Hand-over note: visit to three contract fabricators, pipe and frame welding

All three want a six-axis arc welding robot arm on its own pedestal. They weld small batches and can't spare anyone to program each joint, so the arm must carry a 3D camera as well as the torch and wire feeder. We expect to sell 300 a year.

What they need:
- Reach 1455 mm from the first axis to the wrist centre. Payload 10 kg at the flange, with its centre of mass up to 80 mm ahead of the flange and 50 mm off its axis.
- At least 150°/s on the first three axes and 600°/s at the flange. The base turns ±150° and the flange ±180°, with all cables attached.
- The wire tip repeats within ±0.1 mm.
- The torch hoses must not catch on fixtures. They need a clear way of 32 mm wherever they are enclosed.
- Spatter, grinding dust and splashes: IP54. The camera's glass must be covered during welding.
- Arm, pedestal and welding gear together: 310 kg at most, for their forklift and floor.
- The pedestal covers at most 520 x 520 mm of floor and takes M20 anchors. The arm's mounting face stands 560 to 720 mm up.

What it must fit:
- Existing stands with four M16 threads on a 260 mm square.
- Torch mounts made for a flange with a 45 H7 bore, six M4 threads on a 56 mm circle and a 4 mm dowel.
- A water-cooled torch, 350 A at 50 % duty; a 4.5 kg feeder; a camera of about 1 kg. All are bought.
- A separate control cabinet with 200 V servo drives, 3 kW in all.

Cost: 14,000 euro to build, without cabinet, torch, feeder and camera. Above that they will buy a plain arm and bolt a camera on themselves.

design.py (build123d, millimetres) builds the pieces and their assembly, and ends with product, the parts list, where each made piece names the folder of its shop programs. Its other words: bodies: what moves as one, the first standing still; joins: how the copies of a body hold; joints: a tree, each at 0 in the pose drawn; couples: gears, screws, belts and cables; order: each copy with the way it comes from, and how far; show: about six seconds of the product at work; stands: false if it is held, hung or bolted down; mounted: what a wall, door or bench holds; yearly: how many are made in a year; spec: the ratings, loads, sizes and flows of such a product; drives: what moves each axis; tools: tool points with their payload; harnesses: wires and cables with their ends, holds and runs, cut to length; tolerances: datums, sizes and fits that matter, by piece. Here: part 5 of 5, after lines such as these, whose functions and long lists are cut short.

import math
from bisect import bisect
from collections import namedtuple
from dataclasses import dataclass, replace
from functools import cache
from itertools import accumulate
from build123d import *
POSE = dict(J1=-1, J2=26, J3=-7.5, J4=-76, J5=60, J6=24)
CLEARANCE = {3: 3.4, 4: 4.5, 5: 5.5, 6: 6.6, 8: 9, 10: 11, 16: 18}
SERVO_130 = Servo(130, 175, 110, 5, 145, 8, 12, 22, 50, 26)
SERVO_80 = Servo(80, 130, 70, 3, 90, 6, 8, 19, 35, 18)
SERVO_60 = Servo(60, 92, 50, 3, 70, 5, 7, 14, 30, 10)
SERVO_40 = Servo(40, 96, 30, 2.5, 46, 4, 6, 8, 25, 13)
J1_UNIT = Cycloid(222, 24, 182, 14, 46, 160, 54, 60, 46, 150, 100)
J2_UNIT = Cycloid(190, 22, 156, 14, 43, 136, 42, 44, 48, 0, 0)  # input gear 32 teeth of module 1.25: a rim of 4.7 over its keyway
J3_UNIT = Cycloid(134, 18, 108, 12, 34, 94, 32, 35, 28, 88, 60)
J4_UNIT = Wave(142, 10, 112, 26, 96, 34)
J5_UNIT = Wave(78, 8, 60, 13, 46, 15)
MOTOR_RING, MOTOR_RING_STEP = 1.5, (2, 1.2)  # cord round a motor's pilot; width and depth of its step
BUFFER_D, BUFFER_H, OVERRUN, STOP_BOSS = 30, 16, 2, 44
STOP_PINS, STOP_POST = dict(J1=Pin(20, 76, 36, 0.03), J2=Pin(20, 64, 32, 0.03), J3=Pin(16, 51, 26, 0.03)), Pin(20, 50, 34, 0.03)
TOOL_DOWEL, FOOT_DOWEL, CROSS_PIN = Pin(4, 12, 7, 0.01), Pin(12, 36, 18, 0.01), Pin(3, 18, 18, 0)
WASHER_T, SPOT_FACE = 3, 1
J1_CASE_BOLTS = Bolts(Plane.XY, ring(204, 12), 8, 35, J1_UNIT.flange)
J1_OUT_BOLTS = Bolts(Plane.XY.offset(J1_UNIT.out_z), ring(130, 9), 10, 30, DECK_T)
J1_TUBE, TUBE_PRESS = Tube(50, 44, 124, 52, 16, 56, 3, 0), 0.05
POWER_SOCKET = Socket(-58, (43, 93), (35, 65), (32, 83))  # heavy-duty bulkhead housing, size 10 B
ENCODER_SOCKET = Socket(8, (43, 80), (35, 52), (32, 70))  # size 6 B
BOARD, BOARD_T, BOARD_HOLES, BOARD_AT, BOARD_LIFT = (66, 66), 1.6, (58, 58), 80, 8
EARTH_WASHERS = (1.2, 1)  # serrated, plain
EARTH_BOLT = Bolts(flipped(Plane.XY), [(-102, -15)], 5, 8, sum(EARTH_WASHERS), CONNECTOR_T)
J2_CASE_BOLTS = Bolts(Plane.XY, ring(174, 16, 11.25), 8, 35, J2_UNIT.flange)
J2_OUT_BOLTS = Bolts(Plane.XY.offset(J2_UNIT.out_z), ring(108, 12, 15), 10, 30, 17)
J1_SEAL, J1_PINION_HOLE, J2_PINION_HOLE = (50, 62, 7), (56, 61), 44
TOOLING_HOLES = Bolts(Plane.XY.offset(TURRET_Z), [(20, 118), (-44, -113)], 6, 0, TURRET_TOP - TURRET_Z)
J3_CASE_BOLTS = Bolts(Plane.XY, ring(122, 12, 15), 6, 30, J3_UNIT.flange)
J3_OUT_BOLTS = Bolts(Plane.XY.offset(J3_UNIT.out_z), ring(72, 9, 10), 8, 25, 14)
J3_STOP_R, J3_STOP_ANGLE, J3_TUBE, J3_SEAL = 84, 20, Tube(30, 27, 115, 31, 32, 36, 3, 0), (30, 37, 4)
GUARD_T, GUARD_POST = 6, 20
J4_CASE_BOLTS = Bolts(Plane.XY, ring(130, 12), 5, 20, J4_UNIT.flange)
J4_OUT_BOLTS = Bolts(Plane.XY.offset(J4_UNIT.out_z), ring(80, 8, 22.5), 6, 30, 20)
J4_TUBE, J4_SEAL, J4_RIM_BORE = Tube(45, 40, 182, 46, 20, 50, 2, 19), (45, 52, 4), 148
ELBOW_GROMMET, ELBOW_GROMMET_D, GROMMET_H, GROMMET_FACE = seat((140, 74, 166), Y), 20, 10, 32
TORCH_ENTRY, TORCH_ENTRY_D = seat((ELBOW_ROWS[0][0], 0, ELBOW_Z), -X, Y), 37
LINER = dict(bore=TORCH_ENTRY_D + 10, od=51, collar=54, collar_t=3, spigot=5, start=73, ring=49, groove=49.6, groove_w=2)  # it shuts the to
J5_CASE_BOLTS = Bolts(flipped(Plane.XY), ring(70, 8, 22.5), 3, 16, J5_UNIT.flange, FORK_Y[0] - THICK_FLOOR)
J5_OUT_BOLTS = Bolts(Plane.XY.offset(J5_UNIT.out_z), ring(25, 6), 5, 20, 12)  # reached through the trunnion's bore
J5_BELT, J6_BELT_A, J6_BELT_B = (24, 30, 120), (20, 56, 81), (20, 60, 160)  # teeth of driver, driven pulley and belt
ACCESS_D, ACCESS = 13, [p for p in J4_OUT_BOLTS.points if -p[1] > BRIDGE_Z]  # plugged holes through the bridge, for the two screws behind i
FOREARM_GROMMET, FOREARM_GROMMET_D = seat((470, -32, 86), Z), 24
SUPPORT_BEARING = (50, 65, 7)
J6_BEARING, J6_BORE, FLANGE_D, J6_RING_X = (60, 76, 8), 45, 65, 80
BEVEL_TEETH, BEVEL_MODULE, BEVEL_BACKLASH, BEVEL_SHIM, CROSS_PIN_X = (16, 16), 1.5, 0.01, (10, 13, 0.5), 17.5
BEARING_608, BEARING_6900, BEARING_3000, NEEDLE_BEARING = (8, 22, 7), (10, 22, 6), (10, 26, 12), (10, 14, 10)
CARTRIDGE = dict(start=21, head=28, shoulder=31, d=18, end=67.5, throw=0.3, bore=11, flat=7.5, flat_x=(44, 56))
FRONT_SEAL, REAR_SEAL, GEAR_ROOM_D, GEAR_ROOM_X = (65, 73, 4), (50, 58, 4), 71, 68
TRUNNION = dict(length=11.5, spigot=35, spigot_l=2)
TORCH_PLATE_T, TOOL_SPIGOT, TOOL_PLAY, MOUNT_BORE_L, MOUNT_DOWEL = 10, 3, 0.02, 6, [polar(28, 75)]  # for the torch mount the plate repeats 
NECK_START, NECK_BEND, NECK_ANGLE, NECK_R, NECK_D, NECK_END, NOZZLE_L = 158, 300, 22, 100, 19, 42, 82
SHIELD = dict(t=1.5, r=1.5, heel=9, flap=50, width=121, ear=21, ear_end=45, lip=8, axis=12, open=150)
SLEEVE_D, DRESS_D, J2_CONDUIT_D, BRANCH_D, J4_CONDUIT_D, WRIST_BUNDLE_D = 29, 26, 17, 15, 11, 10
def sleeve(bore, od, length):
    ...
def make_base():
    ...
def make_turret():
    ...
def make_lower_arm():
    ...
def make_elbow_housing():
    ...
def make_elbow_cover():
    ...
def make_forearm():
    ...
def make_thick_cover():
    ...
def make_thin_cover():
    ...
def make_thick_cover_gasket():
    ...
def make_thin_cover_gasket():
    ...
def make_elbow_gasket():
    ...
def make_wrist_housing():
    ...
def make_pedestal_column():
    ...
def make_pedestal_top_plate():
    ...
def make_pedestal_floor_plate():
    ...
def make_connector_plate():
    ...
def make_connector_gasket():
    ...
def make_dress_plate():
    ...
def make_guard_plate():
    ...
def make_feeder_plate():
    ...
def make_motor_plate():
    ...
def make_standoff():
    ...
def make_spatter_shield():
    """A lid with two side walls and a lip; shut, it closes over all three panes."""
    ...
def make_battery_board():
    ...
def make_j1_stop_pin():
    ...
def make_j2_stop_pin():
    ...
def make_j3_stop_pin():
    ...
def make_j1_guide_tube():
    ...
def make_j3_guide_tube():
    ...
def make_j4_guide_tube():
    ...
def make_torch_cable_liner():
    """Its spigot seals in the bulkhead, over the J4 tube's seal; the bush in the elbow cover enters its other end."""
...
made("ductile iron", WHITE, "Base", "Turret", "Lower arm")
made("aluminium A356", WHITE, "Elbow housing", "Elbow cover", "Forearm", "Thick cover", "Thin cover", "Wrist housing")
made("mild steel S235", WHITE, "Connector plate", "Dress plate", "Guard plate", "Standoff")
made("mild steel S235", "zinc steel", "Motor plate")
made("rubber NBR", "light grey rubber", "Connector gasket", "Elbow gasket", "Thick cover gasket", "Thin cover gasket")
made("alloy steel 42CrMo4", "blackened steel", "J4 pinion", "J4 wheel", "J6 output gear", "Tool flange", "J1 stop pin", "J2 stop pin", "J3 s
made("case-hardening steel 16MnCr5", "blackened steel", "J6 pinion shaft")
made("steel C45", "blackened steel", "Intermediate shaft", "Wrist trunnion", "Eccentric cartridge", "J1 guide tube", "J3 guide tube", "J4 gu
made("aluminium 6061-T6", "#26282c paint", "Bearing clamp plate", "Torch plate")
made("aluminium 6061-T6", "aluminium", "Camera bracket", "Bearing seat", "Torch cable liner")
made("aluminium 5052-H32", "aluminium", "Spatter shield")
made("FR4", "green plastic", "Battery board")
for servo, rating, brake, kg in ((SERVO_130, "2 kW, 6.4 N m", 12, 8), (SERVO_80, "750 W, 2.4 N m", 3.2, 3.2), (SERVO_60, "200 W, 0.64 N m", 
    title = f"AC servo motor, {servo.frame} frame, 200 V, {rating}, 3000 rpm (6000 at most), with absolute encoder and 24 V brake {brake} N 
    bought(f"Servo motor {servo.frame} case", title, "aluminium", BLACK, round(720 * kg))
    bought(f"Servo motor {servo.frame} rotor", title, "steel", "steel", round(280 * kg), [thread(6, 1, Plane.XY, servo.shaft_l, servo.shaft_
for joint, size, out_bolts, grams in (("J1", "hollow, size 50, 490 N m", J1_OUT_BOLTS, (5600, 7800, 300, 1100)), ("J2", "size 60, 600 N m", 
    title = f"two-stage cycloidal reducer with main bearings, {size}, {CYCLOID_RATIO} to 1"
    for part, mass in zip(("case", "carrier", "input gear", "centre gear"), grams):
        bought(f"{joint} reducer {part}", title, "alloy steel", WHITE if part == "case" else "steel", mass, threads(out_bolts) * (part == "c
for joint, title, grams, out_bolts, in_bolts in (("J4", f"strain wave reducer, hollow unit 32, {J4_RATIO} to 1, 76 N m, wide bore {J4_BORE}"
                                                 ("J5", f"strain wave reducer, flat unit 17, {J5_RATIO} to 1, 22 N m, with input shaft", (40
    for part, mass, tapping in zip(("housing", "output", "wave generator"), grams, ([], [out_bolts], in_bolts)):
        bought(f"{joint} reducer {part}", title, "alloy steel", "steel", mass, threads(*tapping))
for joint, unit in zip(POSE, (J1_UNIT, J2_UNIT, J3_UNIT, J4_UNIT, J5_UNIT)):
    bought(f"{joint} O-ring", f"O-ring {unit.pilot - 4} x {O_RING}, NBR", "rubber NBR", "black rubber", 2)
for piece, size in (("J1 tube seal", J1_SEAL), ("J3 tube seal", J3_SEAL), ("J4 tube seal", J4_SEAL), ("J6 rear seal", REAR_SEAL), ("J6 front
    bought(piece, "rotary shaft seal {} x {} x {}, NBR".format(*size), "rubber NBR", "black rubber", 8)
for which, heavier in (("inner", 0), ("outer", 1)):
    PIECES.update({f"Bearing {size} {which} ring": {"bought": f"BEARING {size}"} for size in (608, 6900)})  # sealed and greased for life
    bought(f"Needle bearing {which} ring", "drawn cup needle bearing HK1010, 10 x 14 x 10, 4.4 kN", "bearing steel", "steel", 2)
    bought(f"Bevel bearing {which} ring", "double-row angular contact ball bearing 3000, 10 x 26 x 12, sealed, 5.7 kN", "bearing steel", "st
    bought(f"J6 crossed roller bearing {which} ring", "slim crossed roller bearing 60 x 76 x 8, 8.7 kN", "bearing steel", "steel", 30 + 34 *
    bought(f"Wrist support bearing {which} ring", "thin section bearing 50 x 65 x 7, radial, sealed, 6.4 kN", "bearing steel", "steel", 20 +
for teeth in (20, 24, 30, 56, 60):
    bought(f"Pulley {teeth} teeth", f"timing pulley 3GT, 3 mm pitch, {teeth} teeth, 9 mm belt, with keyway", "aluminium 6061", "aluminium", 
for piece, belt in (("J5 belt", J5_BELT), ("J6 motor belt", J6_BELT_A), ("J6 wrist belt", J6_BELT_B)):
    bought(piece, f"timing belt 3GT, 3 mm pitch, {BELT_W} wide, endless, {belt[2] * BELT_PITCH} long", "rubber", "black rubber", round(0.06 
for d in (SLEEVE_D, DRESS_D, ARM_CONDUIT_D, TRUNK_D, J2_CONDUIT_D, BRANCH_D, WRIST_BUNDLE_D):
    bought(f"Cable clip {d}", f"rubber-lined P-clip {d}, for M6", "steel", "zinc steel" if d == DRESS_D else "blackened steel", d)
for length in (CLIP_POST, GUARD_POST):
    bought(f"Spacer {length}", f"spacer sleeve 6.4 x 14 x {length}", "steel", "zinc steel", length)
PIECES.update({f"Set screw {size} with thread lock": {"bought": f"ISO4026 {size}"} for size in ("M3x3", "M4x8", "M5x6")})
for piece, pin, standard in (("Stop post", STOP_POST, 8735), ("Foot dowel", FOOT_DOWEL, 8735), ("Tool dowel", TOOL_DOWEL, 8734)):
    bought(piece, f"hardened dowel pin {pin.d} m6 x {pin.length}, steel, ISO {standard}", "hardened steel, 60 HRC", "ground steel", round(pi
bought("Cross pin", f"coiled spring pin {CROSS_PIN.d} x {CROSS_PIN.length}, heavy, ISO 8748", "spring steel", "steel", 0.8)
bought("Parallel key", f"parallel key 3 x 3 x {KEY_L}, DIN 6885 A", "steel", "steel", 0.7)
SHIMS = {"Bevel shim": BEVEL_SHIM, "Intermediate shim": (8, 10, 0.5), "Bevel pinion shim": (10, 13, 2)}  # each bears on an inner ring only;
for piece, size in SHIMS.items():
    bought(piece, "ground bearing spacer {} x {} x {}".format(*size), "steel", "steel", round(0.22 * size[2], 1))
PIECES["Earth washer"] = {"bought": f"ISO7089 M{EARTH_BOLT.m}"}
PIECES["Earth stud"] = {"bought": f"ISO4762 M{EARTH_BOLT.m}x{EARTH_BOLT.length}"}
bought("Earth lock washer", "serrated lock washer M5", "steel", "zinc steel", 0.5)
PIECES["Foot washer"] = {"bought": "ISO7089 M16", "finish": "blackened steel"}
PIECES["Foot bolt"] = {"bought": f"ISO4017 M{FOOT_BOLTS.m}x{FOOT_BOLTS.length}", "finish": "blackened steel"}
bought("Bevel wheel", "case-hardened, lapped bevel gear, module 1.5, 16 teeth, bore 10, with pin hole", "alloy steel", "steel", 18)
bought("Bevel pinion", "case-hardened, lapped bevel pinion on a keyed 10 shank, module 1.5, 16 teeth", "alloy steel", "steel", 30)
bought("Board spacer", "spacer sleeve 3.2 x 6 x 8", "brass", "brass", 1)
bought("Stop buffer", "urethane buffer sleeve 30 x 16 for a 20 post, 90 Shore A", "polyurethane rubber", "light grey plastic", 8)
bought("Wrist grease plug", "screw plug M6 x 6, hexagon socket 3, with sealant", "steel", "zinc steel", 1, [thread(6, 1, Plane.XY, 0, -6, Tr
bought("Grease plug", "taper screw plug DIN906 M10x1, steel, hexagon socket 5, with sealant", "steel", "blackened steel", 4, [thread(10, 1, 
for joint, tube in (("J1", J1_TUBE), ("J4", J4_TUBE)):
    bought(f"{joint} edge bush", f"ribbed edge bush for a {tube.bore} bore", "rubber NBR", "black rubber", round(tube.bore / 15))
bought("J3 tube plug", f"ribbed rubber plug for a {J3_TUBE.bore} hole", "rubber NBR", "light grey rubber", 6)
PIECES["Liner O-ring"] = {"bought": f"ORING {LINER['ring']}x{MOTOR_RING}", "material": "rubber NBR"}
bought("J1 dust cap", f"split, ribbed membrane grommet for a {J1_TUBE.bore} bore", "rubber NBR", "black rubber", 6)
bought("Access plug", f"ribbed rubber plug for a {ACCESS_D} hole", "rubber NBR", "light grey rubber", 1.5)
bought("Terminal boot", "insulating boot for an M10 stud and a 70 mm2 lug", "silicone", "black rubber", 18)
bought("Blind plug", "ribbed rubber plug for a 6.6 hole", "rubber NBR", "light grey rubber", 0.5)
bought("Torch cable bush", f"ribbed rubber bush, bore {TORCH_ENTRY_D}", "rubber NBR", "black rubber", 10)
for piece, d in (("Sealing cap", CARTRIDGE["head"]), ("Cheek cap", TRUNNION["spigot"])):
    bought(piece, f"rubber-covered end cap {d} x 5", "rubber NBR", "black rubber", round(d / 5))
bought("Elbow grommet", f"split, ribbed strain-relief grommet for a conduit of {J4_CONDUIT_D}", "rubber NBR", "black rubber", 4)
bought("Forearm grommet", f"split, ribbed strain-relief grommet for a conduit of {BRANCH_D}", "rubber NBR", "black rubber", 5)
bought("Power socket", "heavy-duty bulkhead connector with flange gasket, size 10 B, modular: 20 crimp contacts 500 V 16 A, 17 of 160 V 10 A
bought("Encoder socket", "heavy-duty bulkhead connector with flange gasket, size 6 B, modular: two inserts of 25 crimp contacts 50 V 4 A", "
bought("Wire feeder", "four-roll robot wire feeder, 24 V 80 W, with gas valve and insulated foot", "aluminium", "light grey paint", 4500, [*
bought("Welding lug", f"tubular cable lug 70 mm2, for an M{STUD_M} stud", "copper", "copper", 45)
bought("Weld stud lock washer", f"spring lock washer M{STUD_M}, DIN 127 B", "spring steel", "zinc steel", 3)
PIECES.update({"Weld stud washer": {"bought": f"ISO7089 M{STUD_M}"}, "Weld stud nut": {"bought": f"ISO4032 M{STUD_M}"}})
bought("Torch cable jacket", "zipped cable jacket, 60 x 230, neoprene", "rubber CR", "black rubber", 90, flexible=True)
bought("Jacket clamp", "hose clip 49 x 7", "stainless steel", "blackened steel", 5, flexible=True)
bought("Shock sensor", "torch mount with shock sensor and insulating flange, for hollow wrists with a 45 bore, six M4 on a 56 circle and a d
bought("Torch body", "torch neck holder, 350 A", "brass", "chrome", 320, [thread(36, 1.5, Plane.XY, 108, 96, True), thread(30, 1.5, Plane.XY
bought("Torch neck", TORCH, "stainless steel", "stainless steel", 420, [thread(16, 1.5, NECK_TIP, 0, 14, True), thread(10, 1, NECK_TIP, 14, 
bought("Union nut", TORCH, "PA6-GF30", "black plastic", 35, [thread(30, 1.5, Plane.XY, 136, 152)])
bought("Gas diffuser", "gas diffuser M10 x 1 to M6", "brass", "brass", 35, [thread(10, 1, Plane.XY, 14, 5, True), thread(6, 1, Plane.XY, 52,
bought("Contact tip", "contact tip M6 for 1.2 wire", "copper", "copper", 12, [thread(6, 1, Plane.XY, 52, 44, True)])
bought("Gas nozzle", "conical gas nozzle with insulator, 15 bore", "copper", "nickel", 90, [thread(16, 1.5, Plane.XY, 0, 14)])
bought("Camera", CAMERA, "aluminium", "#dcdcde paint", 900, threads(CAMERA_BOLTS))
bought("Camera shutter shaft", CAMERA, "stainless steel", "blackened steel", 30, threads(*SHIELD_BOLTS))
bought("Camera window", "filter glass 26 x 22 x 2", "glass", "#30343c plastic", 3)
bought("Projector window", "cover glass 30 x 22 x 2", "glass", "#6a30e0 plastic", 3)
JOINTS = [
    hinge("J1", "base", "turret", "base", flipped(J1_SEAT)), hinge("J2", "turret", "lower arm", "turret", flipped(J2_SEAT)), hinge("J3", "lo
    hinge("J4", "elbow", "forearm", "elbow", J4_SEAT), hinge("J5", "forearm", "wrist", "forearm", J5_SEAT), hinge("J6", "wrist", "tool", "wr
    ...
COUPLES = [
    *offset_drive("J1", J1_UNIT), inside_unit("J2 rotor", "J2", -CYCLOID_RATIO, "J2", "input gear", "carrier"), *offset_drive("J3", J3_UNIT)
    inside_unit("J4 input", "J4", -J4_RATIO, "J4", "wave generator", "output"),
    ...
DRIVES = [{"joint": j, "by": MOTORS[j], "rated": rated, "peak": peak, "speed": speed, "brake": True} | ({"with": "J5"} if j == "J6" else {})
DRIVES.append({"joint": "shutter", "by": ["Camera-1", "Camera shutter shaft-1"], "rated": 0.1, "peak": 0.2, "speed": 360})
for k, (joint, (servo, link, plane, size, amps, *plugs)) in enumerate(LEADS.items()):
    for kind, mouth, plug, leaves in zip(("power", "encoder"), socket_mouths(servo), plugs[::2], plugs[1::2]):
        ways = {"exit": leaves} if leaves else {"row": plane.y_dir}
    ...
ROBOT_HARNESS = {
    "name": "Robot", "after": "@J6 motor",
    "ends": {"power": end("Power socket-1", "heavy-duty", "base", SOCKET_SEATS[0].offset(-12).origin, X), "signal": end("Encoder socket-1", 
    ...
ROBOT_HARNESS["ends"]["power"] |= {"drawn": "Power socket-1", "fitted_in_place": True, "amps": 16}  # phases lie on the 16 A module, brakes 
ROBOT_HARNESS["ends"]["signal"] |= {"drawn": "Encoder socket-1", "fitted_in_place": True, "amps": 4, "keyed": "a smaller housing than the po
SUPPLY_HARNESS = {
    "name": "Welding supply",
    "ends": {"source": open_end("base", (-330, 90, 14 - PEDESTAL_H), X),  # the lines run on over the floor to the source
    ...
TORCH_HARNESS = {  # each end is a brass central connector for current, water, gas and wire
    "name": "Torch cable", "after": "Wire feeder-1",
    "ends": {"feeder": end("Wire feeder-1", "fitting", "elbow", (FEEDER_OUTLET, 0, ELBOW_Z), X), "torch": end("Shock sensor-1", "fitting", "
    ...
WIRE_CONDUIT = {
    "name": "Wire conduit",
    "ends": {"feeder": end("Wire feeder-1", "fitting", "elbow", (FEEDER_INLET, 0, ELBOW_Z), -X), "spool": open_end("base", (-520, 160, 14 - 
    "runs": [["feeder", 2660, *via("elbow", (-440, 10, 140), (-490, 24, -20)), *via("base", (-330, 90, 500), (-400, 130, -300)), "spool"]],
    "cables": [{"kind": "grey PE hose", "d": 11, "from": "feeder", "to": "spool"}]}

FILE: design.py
# Rails, all from the controller cabinet and the welding source, which stand apart:
#   motors    three-phase 200 V from one servo drive each; 11, 11, 4.4, 1.6, 0.9 and 0.9 A, three times that for seconds; power socket, "Robot" harness
#   brakes    24 V 0.8 A from one safety output each, closed without current; the cabinet's stop circuit cuts drives and brakes; power socket
#   encoders  5 V 0.1 A and an RS-485 pair to each drive, in a screened cable each; encoder socket, where each screen has a pin that the drive earths
#   back-up   3.6 V 60 uA an encoder from the battery board, on the third pair of that cable; each cell has a 250 mA fuse
#   welding   350 A at 50 % duty from the source, 24 V 3.5 A for feeder motor, gas valve and shock sensor; "Welding supply", then "Torch cable"
#   camera    48 V 0.4 A over Ethernet, also for its shutter; "Welding supply"
HARNESSES = [ROBOT_HARNESS, SUPPLY_HARNESS, TORCH_HARNESS, WIRE_CONDUIT]

if __name__ == "__main__":
    assembly = Compound(children=[
        PLACES["Pedestal floor plate"][0] * make_pedestal_floor_plate(),  # Pedestal floor plate-1
        PLACES["Pedestal column"][0] * make_pedestal_column(),  # Pedestal column-1
        PLACES["Pedestal top plate"][0] * make_pedestal_top_plate(),  # Pedestal top plate-1
        PLACES["Turret"][0] * make_turret(),  # Turret-1
        PLACES["Base"][0] * make_base(),  # Base-1
        PLACES["J1 guide tube"][0] * make_j1_guide_tube(),  # J1 guide tube-1
        PLACES["Lower arm"][0] * make_lower_arm(),  # Lower arm-1
        PLACES["Dress plate"][0] * make_dress_plate(),  # Dress plate-1
        PLACES["Guard plate"][0] * make_guard_plate(),  # Guard plate-1
        PLACES["J4 wheel"][0] * make_j4_wheel(),  # J4 wheel-1
        PLACES["J4 pinion"][0] * make_j4_pinion(),  # J4 pinion-1
        PLACES["Elbow housing"][0] * make_elbow_housing(),  # Elbow housing-1
        PLACES["J3 guide tube"][0] * make_j3_guide_tube(),  # J3 guide tube-1
        PLACES["J6 pinion shaft"][0] * make_j6_pinion_shaft(),  # J6 pinion shaft-1
        PLACES["Eccentric cartridge"][0] * make_eccentric_cartridge(),  # Eccentric cartridge-1
        PLACES["J1 stop pin"][0] * make_j1_stop_pin(),  # J1 stop pin-1
        *[at * make_j2_stop_pin() for at in PLACES["J2 stop pin"]],  # J2 stop pin
        *[at * make_j3_stop_pin() for at in PLACES["J3 stop pin"]],  # J3 stop pin
        PLACES["Tool flange"][0] * make_tool_flange(),  # Tool flange-1
        PLACES["J6 output gear"][0] * make_j6_output_gear(),  # J6 output gear-1
        PLACES["Wrist housing"][0] * make_wrist_housing(),  # Wrist housing-1
        PLACES["Bearing clamp plate"][0] * make_bearing_clamp_plate(),  # Bearing clamp plate-1
        PLACES["Wrist trunnion"][0] * make_wrist_trunnion(),  # Wrist trunnion-1
        PLACES["Bearing seat"][0] * make_bearing_seat(),  # Bearing seat-1
        PLACES["Intermediate shaft"][0] * make_intermediate_shaft(),  # Intermediate shaft-1
        PLACES["Forearm"][0] * make_forearm(),  # Forearm-1
        PLACES["J4 guide tube"][0] * make_j4_guide_tube(),  # J4 guide tube-1
        *[at * make_motor_plate() for at in PLACES["Motor plate"]],  # Motor plate
        PLACES["Connector plate"][0] * make_connector_plate(),  # Connector plate-1
        PLACES["Battery board"][0] * make_battery_board(),  # Battery board-1
        PLACES["Spatter shield"][0] * make_spatter_shield(),  # Spatter shield-1
        PLACES["Camera bracket"][0] * make_camera_bracket(),  # Camera bracket-1
        PLACES["Torch plate"][0] * make_torch_plate(),  # Torch plate-1
        PLACES["Connector gasket"][0] * make_connector_gasket(),  # Connector gasket-1
        PLACES["Thick cover gasket"][0] * make_thick_cover_gasket(),  # Thick cover gasket-1
        PLACES["Thick cover"][0] * make_thick_cover(),  # Thick cover-1
        PLACES["Thin cover gasket"][0] * make_thin_cover_gasket(),  # Thin cover gasket-1
        PLACES["Thin cover"][0] * make_thin_cover(),  # Thin cover-1
        PLACES["Elbow gasket"][0] * make_elbow_gasket(),  # Elbow gasket-1
        PLACES["Elbow cover"][0] * make_elbow_cover(),  # Elbow cover-1
        PLACES["Torch cable liner"][0] * make_torch_cable_liner(),  # Torch cable liner-1
        PLACES["Feeder plate"][0] * make_feeder_plate(),  # Feeder plate-1
        PLACES["Standoff"][0] * make_standoff(),  # Standoff-1
        PLACES["J1 tube seal"][0] * lip_seal(*J1_SEAL),  # J1 tube seal-1
        *[at * pull_dowel(STOP_POST) for at in PLACES["Stop post"]],  # Stop post
        *[at * pull_dowel(FOOT_DOWEL) for at in PLACES["Foot dowel"]],  # Foot dowel
        *[at * pin_of(TOOL_DOWEL) for at in PLACES["Tool dowel"]],  # Tool dowel
        PLACES["Cross pin"][0] * dowel(CROSS_PIN.d + 0.08, CROSS_PIN.length),  # Cross pin-1
        *[at * parallel_key() for at in PLACES["Parallel key"]],  # Parallel key
        *[at * grommet(CLEARANCE[TOOLING_HOLES.m], 8, head=1.5) for at in PLACES["Blind plug"]],  # Blind plug
        PLACES["J1 reducer case"][0] * cycloid_case(J1_UNIT, J1_CASE_BOLTS),  # J1 reducer case-1
        PLACES["J1 reducer carrier"][0] * cycloid_carrier(J1_UNIT, J1_OUT_BOLTS),  # J1 reducer carrier-1
        PLACES["J1 reducer centre gear"][0] * centre_gear(J1_UNIT),  # J1 reducer centre gear-1
        PLACES["J1 O-ring"][0] * pilot_ring(J1_UNIT),  # J1 O-ring-1
        PLACES["O-ring 68 x 2"][0] * o_ring(68, 2),  # O-ring 68 x 2-1
        *[at * edge_bush(J1_TUBE) for at in PLACES["J1 edge bush"]],  # J1 edge bush
        PLACES["J1 dust cap"][0] * dust_cap(),  # J1 dust cap-1
        *[at * sleeve(STOP_POST.d - 0.6, BUFFER_D, BUFFER_H) for at in PLACES["Stop buffer"]],  # Stop buffer
        *[at * sleeve(6.4, 14, 40) for at in PLACES["Spacer 40"]],  # Spacer 40
        *[at * sleeve(5.3, 10, EARTH_WASHERS[0]) for at in PLACES["Earth lock washer"]],  # Earth lock washer
        *[at * sleeve(5.3, 10, EARTH_WASHERS[1]) for at in PLACES["Earth washer"]],  # Earth washer
        *[at * cap_screw(EARTH_BOLT.m, EARTH_BOLT.length) for at in PLACES["Earth stud"]],  # Earth stud
        PLACES["J3 tube seal"][0] * lip_seal(*J3_SEAL),  # J3 tube seal-1
        *[at * sleeve(17, 30, WASHER_T) for at in PLACES["Foot washer"]],  # Foot washer
        PLACES["J2 reducer case"][0] * cycloid_case(J2_UNIT, J2_CASE_BOLTS),  # J2 reducer case-1
        PLACES["J2 reducer carrier"][0] * cycloid_carrier(J2_UNIT, J2_OUT_BOLTS),  # J2 reducer carrier-1
        PLACES["J2 O-ring"][0] * pilot_ring(J2_UNIT),  # J2 O-ring-1
        PLACES["O-ring 50 x 2"][0] * o_ring(50, 2),  # O-ring 50 x 2-1
        *[at * servo_case(SERVO_130) for at in PLACES["Servo motor 130 case"]],  # Servo motor 130 case
        *[at * servo_rotor(SERVO_130) for at in PLACES["Servo motor 130 rotor"]],  # Servo motor 130 rotor
        PLACES["J1 reducer input gear"][0] * input_gear(J1_UNIT, SERVO_130),  # J1 reducer input gear-1
        *[at * o_ring(110, 1.5) for at in PLACES["O-ring 110 x 1.5"]],  # O-ring 110 x 1.5
        PLACES["J2 reducer input gear"][0] * input_gear(J2_UNIT, SERVO_130),  # J2 reducer input gear-1
        *[at * set_screw(10, 8) for at in PLACES["Grease plug"]],  # Grease plug
        *[at * cable_clip(29) for at in PLACES["Cable clip 29"]],  # Cable clip 29
        *[at * cable_clip(26) for at in PLACES["Cable clip 26"]],  # Cable clip 26
        *[at * sleeve(6.4, 14, GUARD_POST) for at in PLACES["Spacer 20"]],  # Spacer 20
        PLACES["J4 reducer housing"][0] * wave_housing(J4_UNIT, J4_CASE_BOLTS, J4_SHAFT),  # J4 reducer housing-1
        PLACES["J4 reducer output"][0] * wave_output(J4_UNIT, J4_OUT_BOLTS, J4_SHAFT + 0.2),  # J4 reducer output-1
        PLACES["J4 reducer wave generator"][0] * j4_wave_generator(),  # J4 reducer wave generator-1
        PLACES["J4 O-ring"][0] * pilot_ring(J4_UNIT),  # J4 O-ring-1
        PLACES["Servo motor 60 case"][0] * servo_case(SERVO_60),  # Servo motor 60 case-1
        PLACES["Servo motor 60 rotor"][0] * servo_rotor(SERVO_60),  # Servo motor 60 rotor-1
        *[at * edge_bush(J3_TUBE, blind=True) for at in PLACES["J3 tube plug"]],  # J3 tube plug
        PLACES["J4 tube seal"][0] * lip_seal(*J4_SEAL),  # J4 tube seal-1
        PLACES["Elbow grommet"][0] * grommet(ELBOW_GROMMET_D, GROMMET_H, J4_CONDUIT_D),  # Elbow grommet-1
        PLACES["J3 reducer case"][0] * cycloid_case(J3_UNIT, J3_CASE_BOLTS),  # J3 reducer case-1
        PLACES["J3 reducer carrier"][0] * cycloid_carrier(J3_UNIT, J3_OUT_BOLTS),  # J3 reducer carrier-1
        PLACES["J3 reducer centre gear"][0] * centre_gear(J3_UNIT),  # J3 reducer centre gear-1
        PLACES["J3 O-ring"][0] * pilot_ring(J3_UNIT),  # J3 O-ring-1
        PLACES["O-ring 44 x 2"][0] * o_ring(44, 2),  # O-ring 44 x 2-1
        PLACES["Servo motor 80 case"][0] * servo_case(SERVO_80),  # Servo motor 80 case-1

        PLACES["Servo motor 80 rotor"][0] * servo_rotor(SERVO_80),  # Servo motor 80 rotor-1
        PLACES["J3 reducer input gear"][0] * input_gear(J3_UNIT, SERVO_80),  # J3 reducer input gear-1
        PLACES["O-ring 70 x 1.5"][0] * o_ring(70, 1.5),  # O-ring 70 x 1.5-1
        PLACES["O-ring 58 x 2"][0] * o_ring(58, 2),  # O-ring 58 x 2-1
        PLACES["O-ring 50 x 1.5"][0] * o_ring(50, 1.5),  # O-ring 50 x 1.5-1
        *[at * cable_clip(15) for at in PLACES["Cable clip 15"]],  # Cable clip 15
        *[at * sleeve(*BEVEL_SHIM) for at in PLACES["Bevel shim"]],  # Bevel shim
        *[at * bearing_ring(BEARING_608, "inner") for at in PLACES["Bearing 608 inner ring"]],  # Bearing 608 inner ring
        PLACES["Bearing 6900 inner ring"][0] * bearing_ring(BEARING_6900, "inner"),  # Bearing 6900 inner ring-1
        PLACES["Needle bearing inner ring"][0] * bearing_ring(NEEDLE_BEARING, "inner"),  # Needle bearing inner ring-1
        *[at * bearing_ring(BEARING_608, "outer") for at in PLACES["Bearing 608 outer ring"]],  # Bearing 608 outer ring
        PLACES["Bearing 6900 outer ring"][0] * bearing_ring(BEARING_6900, "outer"),  # Bearing 6900 outer ring-1
        PLACES["Needle bearing outer ring"][0] * bearing_ring(NEEDLE_BEARING, "outer"),  # Needle bearing outer ring-1
        PLACES["Bevel wheel"][0] * bevel_wheel(),  # Bevel wheel-1
        PLACES["J6 crossed roller bearing inner ring"][0] * bearing_ring(J6_BEARING, "inner"),  # J6 crossed roller bearing inner ring-1
        PLACES["J6 crossed roller bearing outer ring"][0] * bearing_ring(J6_BEARING, "outer"),  # J6 crossed roller bearing outer ring-1
        PLACES["J6 rear seal"][0] * lip_seal(*REAR_SEAL),  # J6 rear seal-1
        PLACES["Sealing cap"][0] * dowel(CARTRIDGE["head"], 5),  # Sealing cap-1
        PLACES["Cheek cap"][0] * dowel(TRUNNION["spigot"], 5),  # Cheek cap-1
        *[at * set_screw(6, 6) for at in PLACES["Wrist grease plug"]],  # Wrist grease plug
        PLACES["O-ring 76 x 1.5"][0] * o_ring(76, 1.5),  # O-ring 76 x 1.5-1
        *[at * grommet(ACCESS_D, 7, head=1.5) for at in PLACES["Access plug"]],  # Access plug
        PLACES["J6 front seal"][0] * lip_seal(*FRONT_SEAL),  # J6 front seal-1
        PLACES["Bevel bearing inner ring"][0] * bearing_ring(BEARING_3000, "inner"),  # Bevel bearing inner ring-1
        PLACES["Bevel bearing outer ring"][0] * bearing_ring(BEARING_3000, "outer"),  # Bevel bearing outer ring-1
        PLACES["Bevel pinion"][0] * bevel_pinion(),  # Bevel pinion-1
        PLACES["Bevel pinion shim"][0] * sleeve(*SHIMS["Bevel pinion shim"]),  # Bevel pinion shim-1
        PLACES["Intermediate shim"][0] * sleeve(*SHIMS["Intermediate shim"]),  # Intermediate shim-1
        PLACES["J5 reducer housing"][0] * wave_housing(J5_UNIT, J5_CASE_BOLTS, 8),  # J5 reducer housing-1
        PLACES["J5 reducer output"][0] * wave_output(J5_UNIT, J5_OUT_BOLTS),  # J5 reducer output-1
        PLACES["J5 reducer wave generator"][0] * j5_wave_generator(),  # J5 reducer wave generator-1
        PLACES["J5 O-ring"][0] * pilot_ring(J5_UNIT),  # J5 O-ring-1
        *[at * edge_bush(J4_TUBE) for at in PLACES["J4 edge bush"]],  # J4 edge bush
        PLACES["Forearm grommet"][0] * grommet(FOREARM_GROMMET_D, GROMMET_H, BRANCH_D),  # Forearm grommet-1
        PLACES["Wrist support bearing inner ring"][0] * bearing_ring(SUPPORT_BEARING, "inner"),  # Wrist support bearing inner ring-1
        PLACES["Wrist support bearing outer ring"][0] * bearing_ring(SUPPORT_BEARING, "outer"),  # Wrist support bearing outer ring-1
        *[at * pulley(30, 8) for at in PLACES["Pulley 30 teeth"]],  # Pulley 30 teeth
        *[at * pulley(20, 8) for at in PLACES["Pulley 20 teeth"]],  # Pulley 20 teeth
        PLACES["Pulley 56 teeth"][0] * pulley(56, 8, PHASE_A),  # Pulley 56 teeth-1
        PLACES["Pulley 60 teeth"][0] * pulley(60, 10, PHASE_B),  # Pulley 60 teeth-1
        *[at * servo_case(SERVO_40) for at in PLACES["Servo motor 40 case"]],  # Servo motor 40 case
        *[at * servo_rotor(SERVO_40) for at in PLACES["Servo motor 40 rotor"]],  # Servo motor 40 rotor
        PLACES["Pulley 24 teeth"][0] * pulley(24, 8),  # Pulley 24 teeth-1
        PLACES["J5 belt"][0] * timing_belt(J5_BELT),  # J5 belt-1
        PLACES["J6 motor belt"][0] * timing_belt(J6_BELT_A),  # J6 motor belt-1
        PLACES["J6 wrist belt"][0] * timing_belt(J6_BELT_B),  # J6 wrist belt-1
        PLACES["Power socket"][0] * bulkhead_socket(POWER_SOCKET),  # Power socket-1
        PLACES["Encoder socket"][0] * bulkhead_socket(ENCODER_SOCKET),  # Encoder socket-1
        *[at * sleeve(3.2, 6, BOARD_LIFT) for at in PLACES["Board spacer"]],  # Board spacer
        PLACES["Camera"][0] * camera(),  # Camera-1
        PLACES["Camera shutter shaft"][0] * shutter_shaft(),  # Camera shutter shaft-1
        *[at * camera_pane(26) for at in PLACES["Camera window"]],  # Camera window
        PLACES["Projector window"][0] * camera_pane(30),  # Projector window-1
        PLACES["Torch cable bush"][0] * grommet(LINER["bore"] + 0.4, 14, TORCH_ENTRY_D),  # Torch cable bush-1
        PLACES["Liner O-ring"][0] * o_ring(LINER["ring"], MOTOR_RING),  # Liner O-ring-1
        *[at * cable_clip(24) for at in PLACES["Cable clip 24"]],  # Cable clip 24
        PLACES["Cable clip 17"][0] * cable_clip(17),  # Cable clip 17-1
        PLACES["Cable clip 10"][0] * cable_clip(10),  # Cable clip 10-1
        PLACES["Wire feeder"][0] * wire_feeder(),  # Wire feeder-1
        PLACES["Welding lug"][0] * welding_lug(),  # Welding lug-1
        PLACES["Weld stud washer"][0] * sleeve(*STUD_WASHERS["Weld stud washer"]),  # Weld stud washer-1
        PLACES["Weld stud lock washer"][0] * sleeve(*STUD_WASHERS["Weld stud lock washer"]),  # Weld stud lock washer-1
        PLACES["Weld stud nut"][0] * stud_nut(),  # Weld stud nut-1
        PLACES["Terminal boot"][0] * terminal_boot(),  # Terminal boot-1
        *[at * cable_clip(21) for at in PLACES["Cable clip 21"]],  # Cable clip 21
        PLACES["Shock sensor"][0] * shock_sensor(),  # Shock sensor-1
        PLACES["Torch body"][0] * torch_body(),  # Torch body-1
        PLACES["Torch neck"][0] * torch_neck(),  # Torch neck-1
        PLACES["Union nut"][0] * union_nut(),  # Union nut-1
        PLACES["Gas diffuser"][0] * gas_diffuser(),  # Gas diffuser-1
        PLACES["Contact tip"][0] * contact_tip(),  # Contact tip-1
        PLACES["Gas nozzle"][0] * gas_nozzle(),  # Gas nozzle-1
        PLACES["Torch cable jacket"][0] * cable_jacket(),  # Torch cable jacket-1
        PLACES["Jacket clamp"][0] * sleeve(48.8, 50, 7),  # Jacket clamp-1
        *[at * set_screw(3, 3) for at in PLACES["Set screw M3x3 with thread lock"]],  # Set screw M3x3 with thread lock
        *[at * cap_screw(3, 6) for at in PLACES["Cap screw M3x6 with thread lock"]],  # Cap screw M3x6 with thread lock
        *[at * cap_screw(3, 12) for at in PLACES["Cap screw M3x12"]],  # Cap screw M3x12
        *[at * cap_screw(3, 14) for at in PLACES["Cap screw M3x14 with thread lock"]],  # Cap screw M3x14 with thread lock
        *[at * cap_screw(3, 16) for at in PLACES["Cap screw M3x16 with thread lock"]],  # Cap screw M3x16 with thread lock
        *[at * cap_screw(3, 20) for at in PLACES["Cap screw M3x20 with thread lock"]],  # Cap screw M3x20 with thread lock
        *[at * set_screw(4, 8) for at in PLACES["Set screw M4x8 with thread lock"]],  # Set screw M4x8 with thread lock
        *[at * cap_screw(4, 10) for at in PLACES["Cap screw M4x10 with thread lock"]],  # Cap screw M4x10 with thread lock
        *[at * cap_screw(4, 12) for at in PLACES["Cap screw M4x12"]],  # Cap screw M4x12
        *[at * cap_screw(4, 12) for at in PLACES["Cap screw M4x12 with thread lock"]],  # Cap screw M4x12 with thread lock
        *[at * cap_screw(4, 16) for at in PLACES["Cap screw M4x16"]],  # Cap screw M4x16
        *[at * cap_screw(4, 25) for at in PLACES["Cap screw M4x25"]],  # Cap screw M4x25
        *[at * cap_screw(4, 30) for at in PLACES["Cap screw M4x30"]],  # Cap screw M4x30
        *[at * set_screw(5, 6) for at in PLACES["Set screw M5x6 with thread lock"]],  # Set screw M5x6 with thread lock
        *[at * cap_screw(5, 12) for at in PLACES["Cap screw M5x12"]],  # Cap screw M5x12
        *[at * cap_screw(5, 16) for at in PLACES["Cap screw M5x16 with thread lock"]],  # Cap screw M5x16 with thread lock
        *[at * cap_screw(5, 20) for at in PLACES["Cap screw M5x20"]],  # Cap screw M5x20
        *[at * cap_screw(5, 35) for at in PLACES["Cap screw M5x35"]],  # Cap screw M5x35
        *[at * cap_screw(6, 8) for at in PLACES["Cap screw M6x8 with thread lock"]],  # Cap screw M6x8 with thread lock
        *[at * cap_screw(6, 12) for at in PLACES["Cap screw M6x12 with thread lock"]],  # Cap screw M6x12 with thread lock
        *[at * cap_screw(6, 16) for at in PLACES["Cap screw M6x16 with thread lock"]],  # Cap screw M6x16 with thread lock
        *[at * cap_screw(6, 20) for at in PLACES["Cap screw M6x20"]],  # Cap screw M6x20
        *[at * cap_screw(6, 30) for at in PLACES["Cap screw M6x30"]],  # Cap screw M6x30
        *[at * cap_screw(6, 30) for at in PLACES["Cap screw M6x30 with thread lock"]],  # Cap screw M6x30 with thread lock
        *[at * cap_screw(6, 35) for at in PLACES["Cap screw M6x35"]],  # Cap screw M6x35
        *[at * cap_screw(6, 50) for at in PLACES["Cap screw M6x50"]],  # Cap screw M6x50
        *[at * cap_screw(6, 50) for at in PLACES["Cap screw M6x50 with thread lock"]],  # Cap screw M6x50 with thread lock
        *[at * cap_screw(6, 60) for at in PLACES["Cap screw M6x60"]],  # Cap screw M6x60
        *[at * cap_screw(8, 25) for at in PLACES["Cap screw M8x25"]],  # Cap screw M8x25
        *[at * cap_screw(8, 35) for at in PLACES["Cap screw M8x35"]],  # Cap screw M8x35
        *[at * cap_screw(10, 30) for at in PLACES["Cap screw M10x30"]],  # Cap screw M10x30
        *[at * foot_bolt() for at in PLACES["Foot bolt"]],  # Foot bolt
    ])

product = {
    "name": "Six-axis hollow-wrist arc welding robot arm",
    "yearly": 300,
    "pieces": PIECES, "bodies": BODIES, "joins": JOINS, "joints": JOINTS, "couples": COUPLES, "drives": DRIVES, "order": ORDER, "harnesses": HARNESSES,
    "tools": [{"on": "Tool flange-1", "at": point("tool", 0, 0, 0), "payload_kg": 10}],
    "stands": False, "mounted": ["Pedestal floor plate-1"],
    "tolerances": {"Tool flange": {"features": [{"at": [J6_BORE / 2, 0, -TOOL_SPIGOT], "size": "H7"}]},
                   "Torch plate": {"features": [{"at": [(J6_BORE - TOOL_PLAY) / 2, 0, -TOOL_SPIGOT / 2], "size": "h8"}, {"at": [J6_BORE / 2, 0, TORCH_PLATE_T - TOOL_SPIGOT], "size": "H7"}]}},
    "spec": {"grams": 275000, "volts": 200, "watts": 3000, "ip": 54, "mates": [["Base-1", "holes 260"], ["Tool flange-1", "PCD 56"]],
             "flows": [{"of": "shielding gas", "bar": 0.5, "in": point("tool", TORCH_PLATE_T + 2, 0, 0), "out": point("tool", TIP_SEAT.from_local_coords((5.5, 0, NOZZLE_L - 4))), "bore": 2}]},
    "show": [
        {"move": {"J1": -35, "J2": -12, "J3": -5, "J4": 76, "J5": 15, "J6": -24}, "seconds": 1.3},
        {"move": {"J1": -40, "J2": 18, "J3": 5, "J4": 50, "J5": -20, "J6": 40, "shutter": -SHIELD["open"]}, "seconds": 1},
        {"move": {"J1": 10, "J2": 18, "J3": 5, "J4": 105, "J5": -20, "J6": -180}, "seconds": 2.6, "steady": True},
        {"move": {"J1": 25, "J2": -15, "J3": -25, "J4": 76, "J5": 25, "J6": -24}, "seconds": 1},
        {"move": dict.fromkeys([*POSE, "shutter"], 0), "seconds": 1.1}],
}
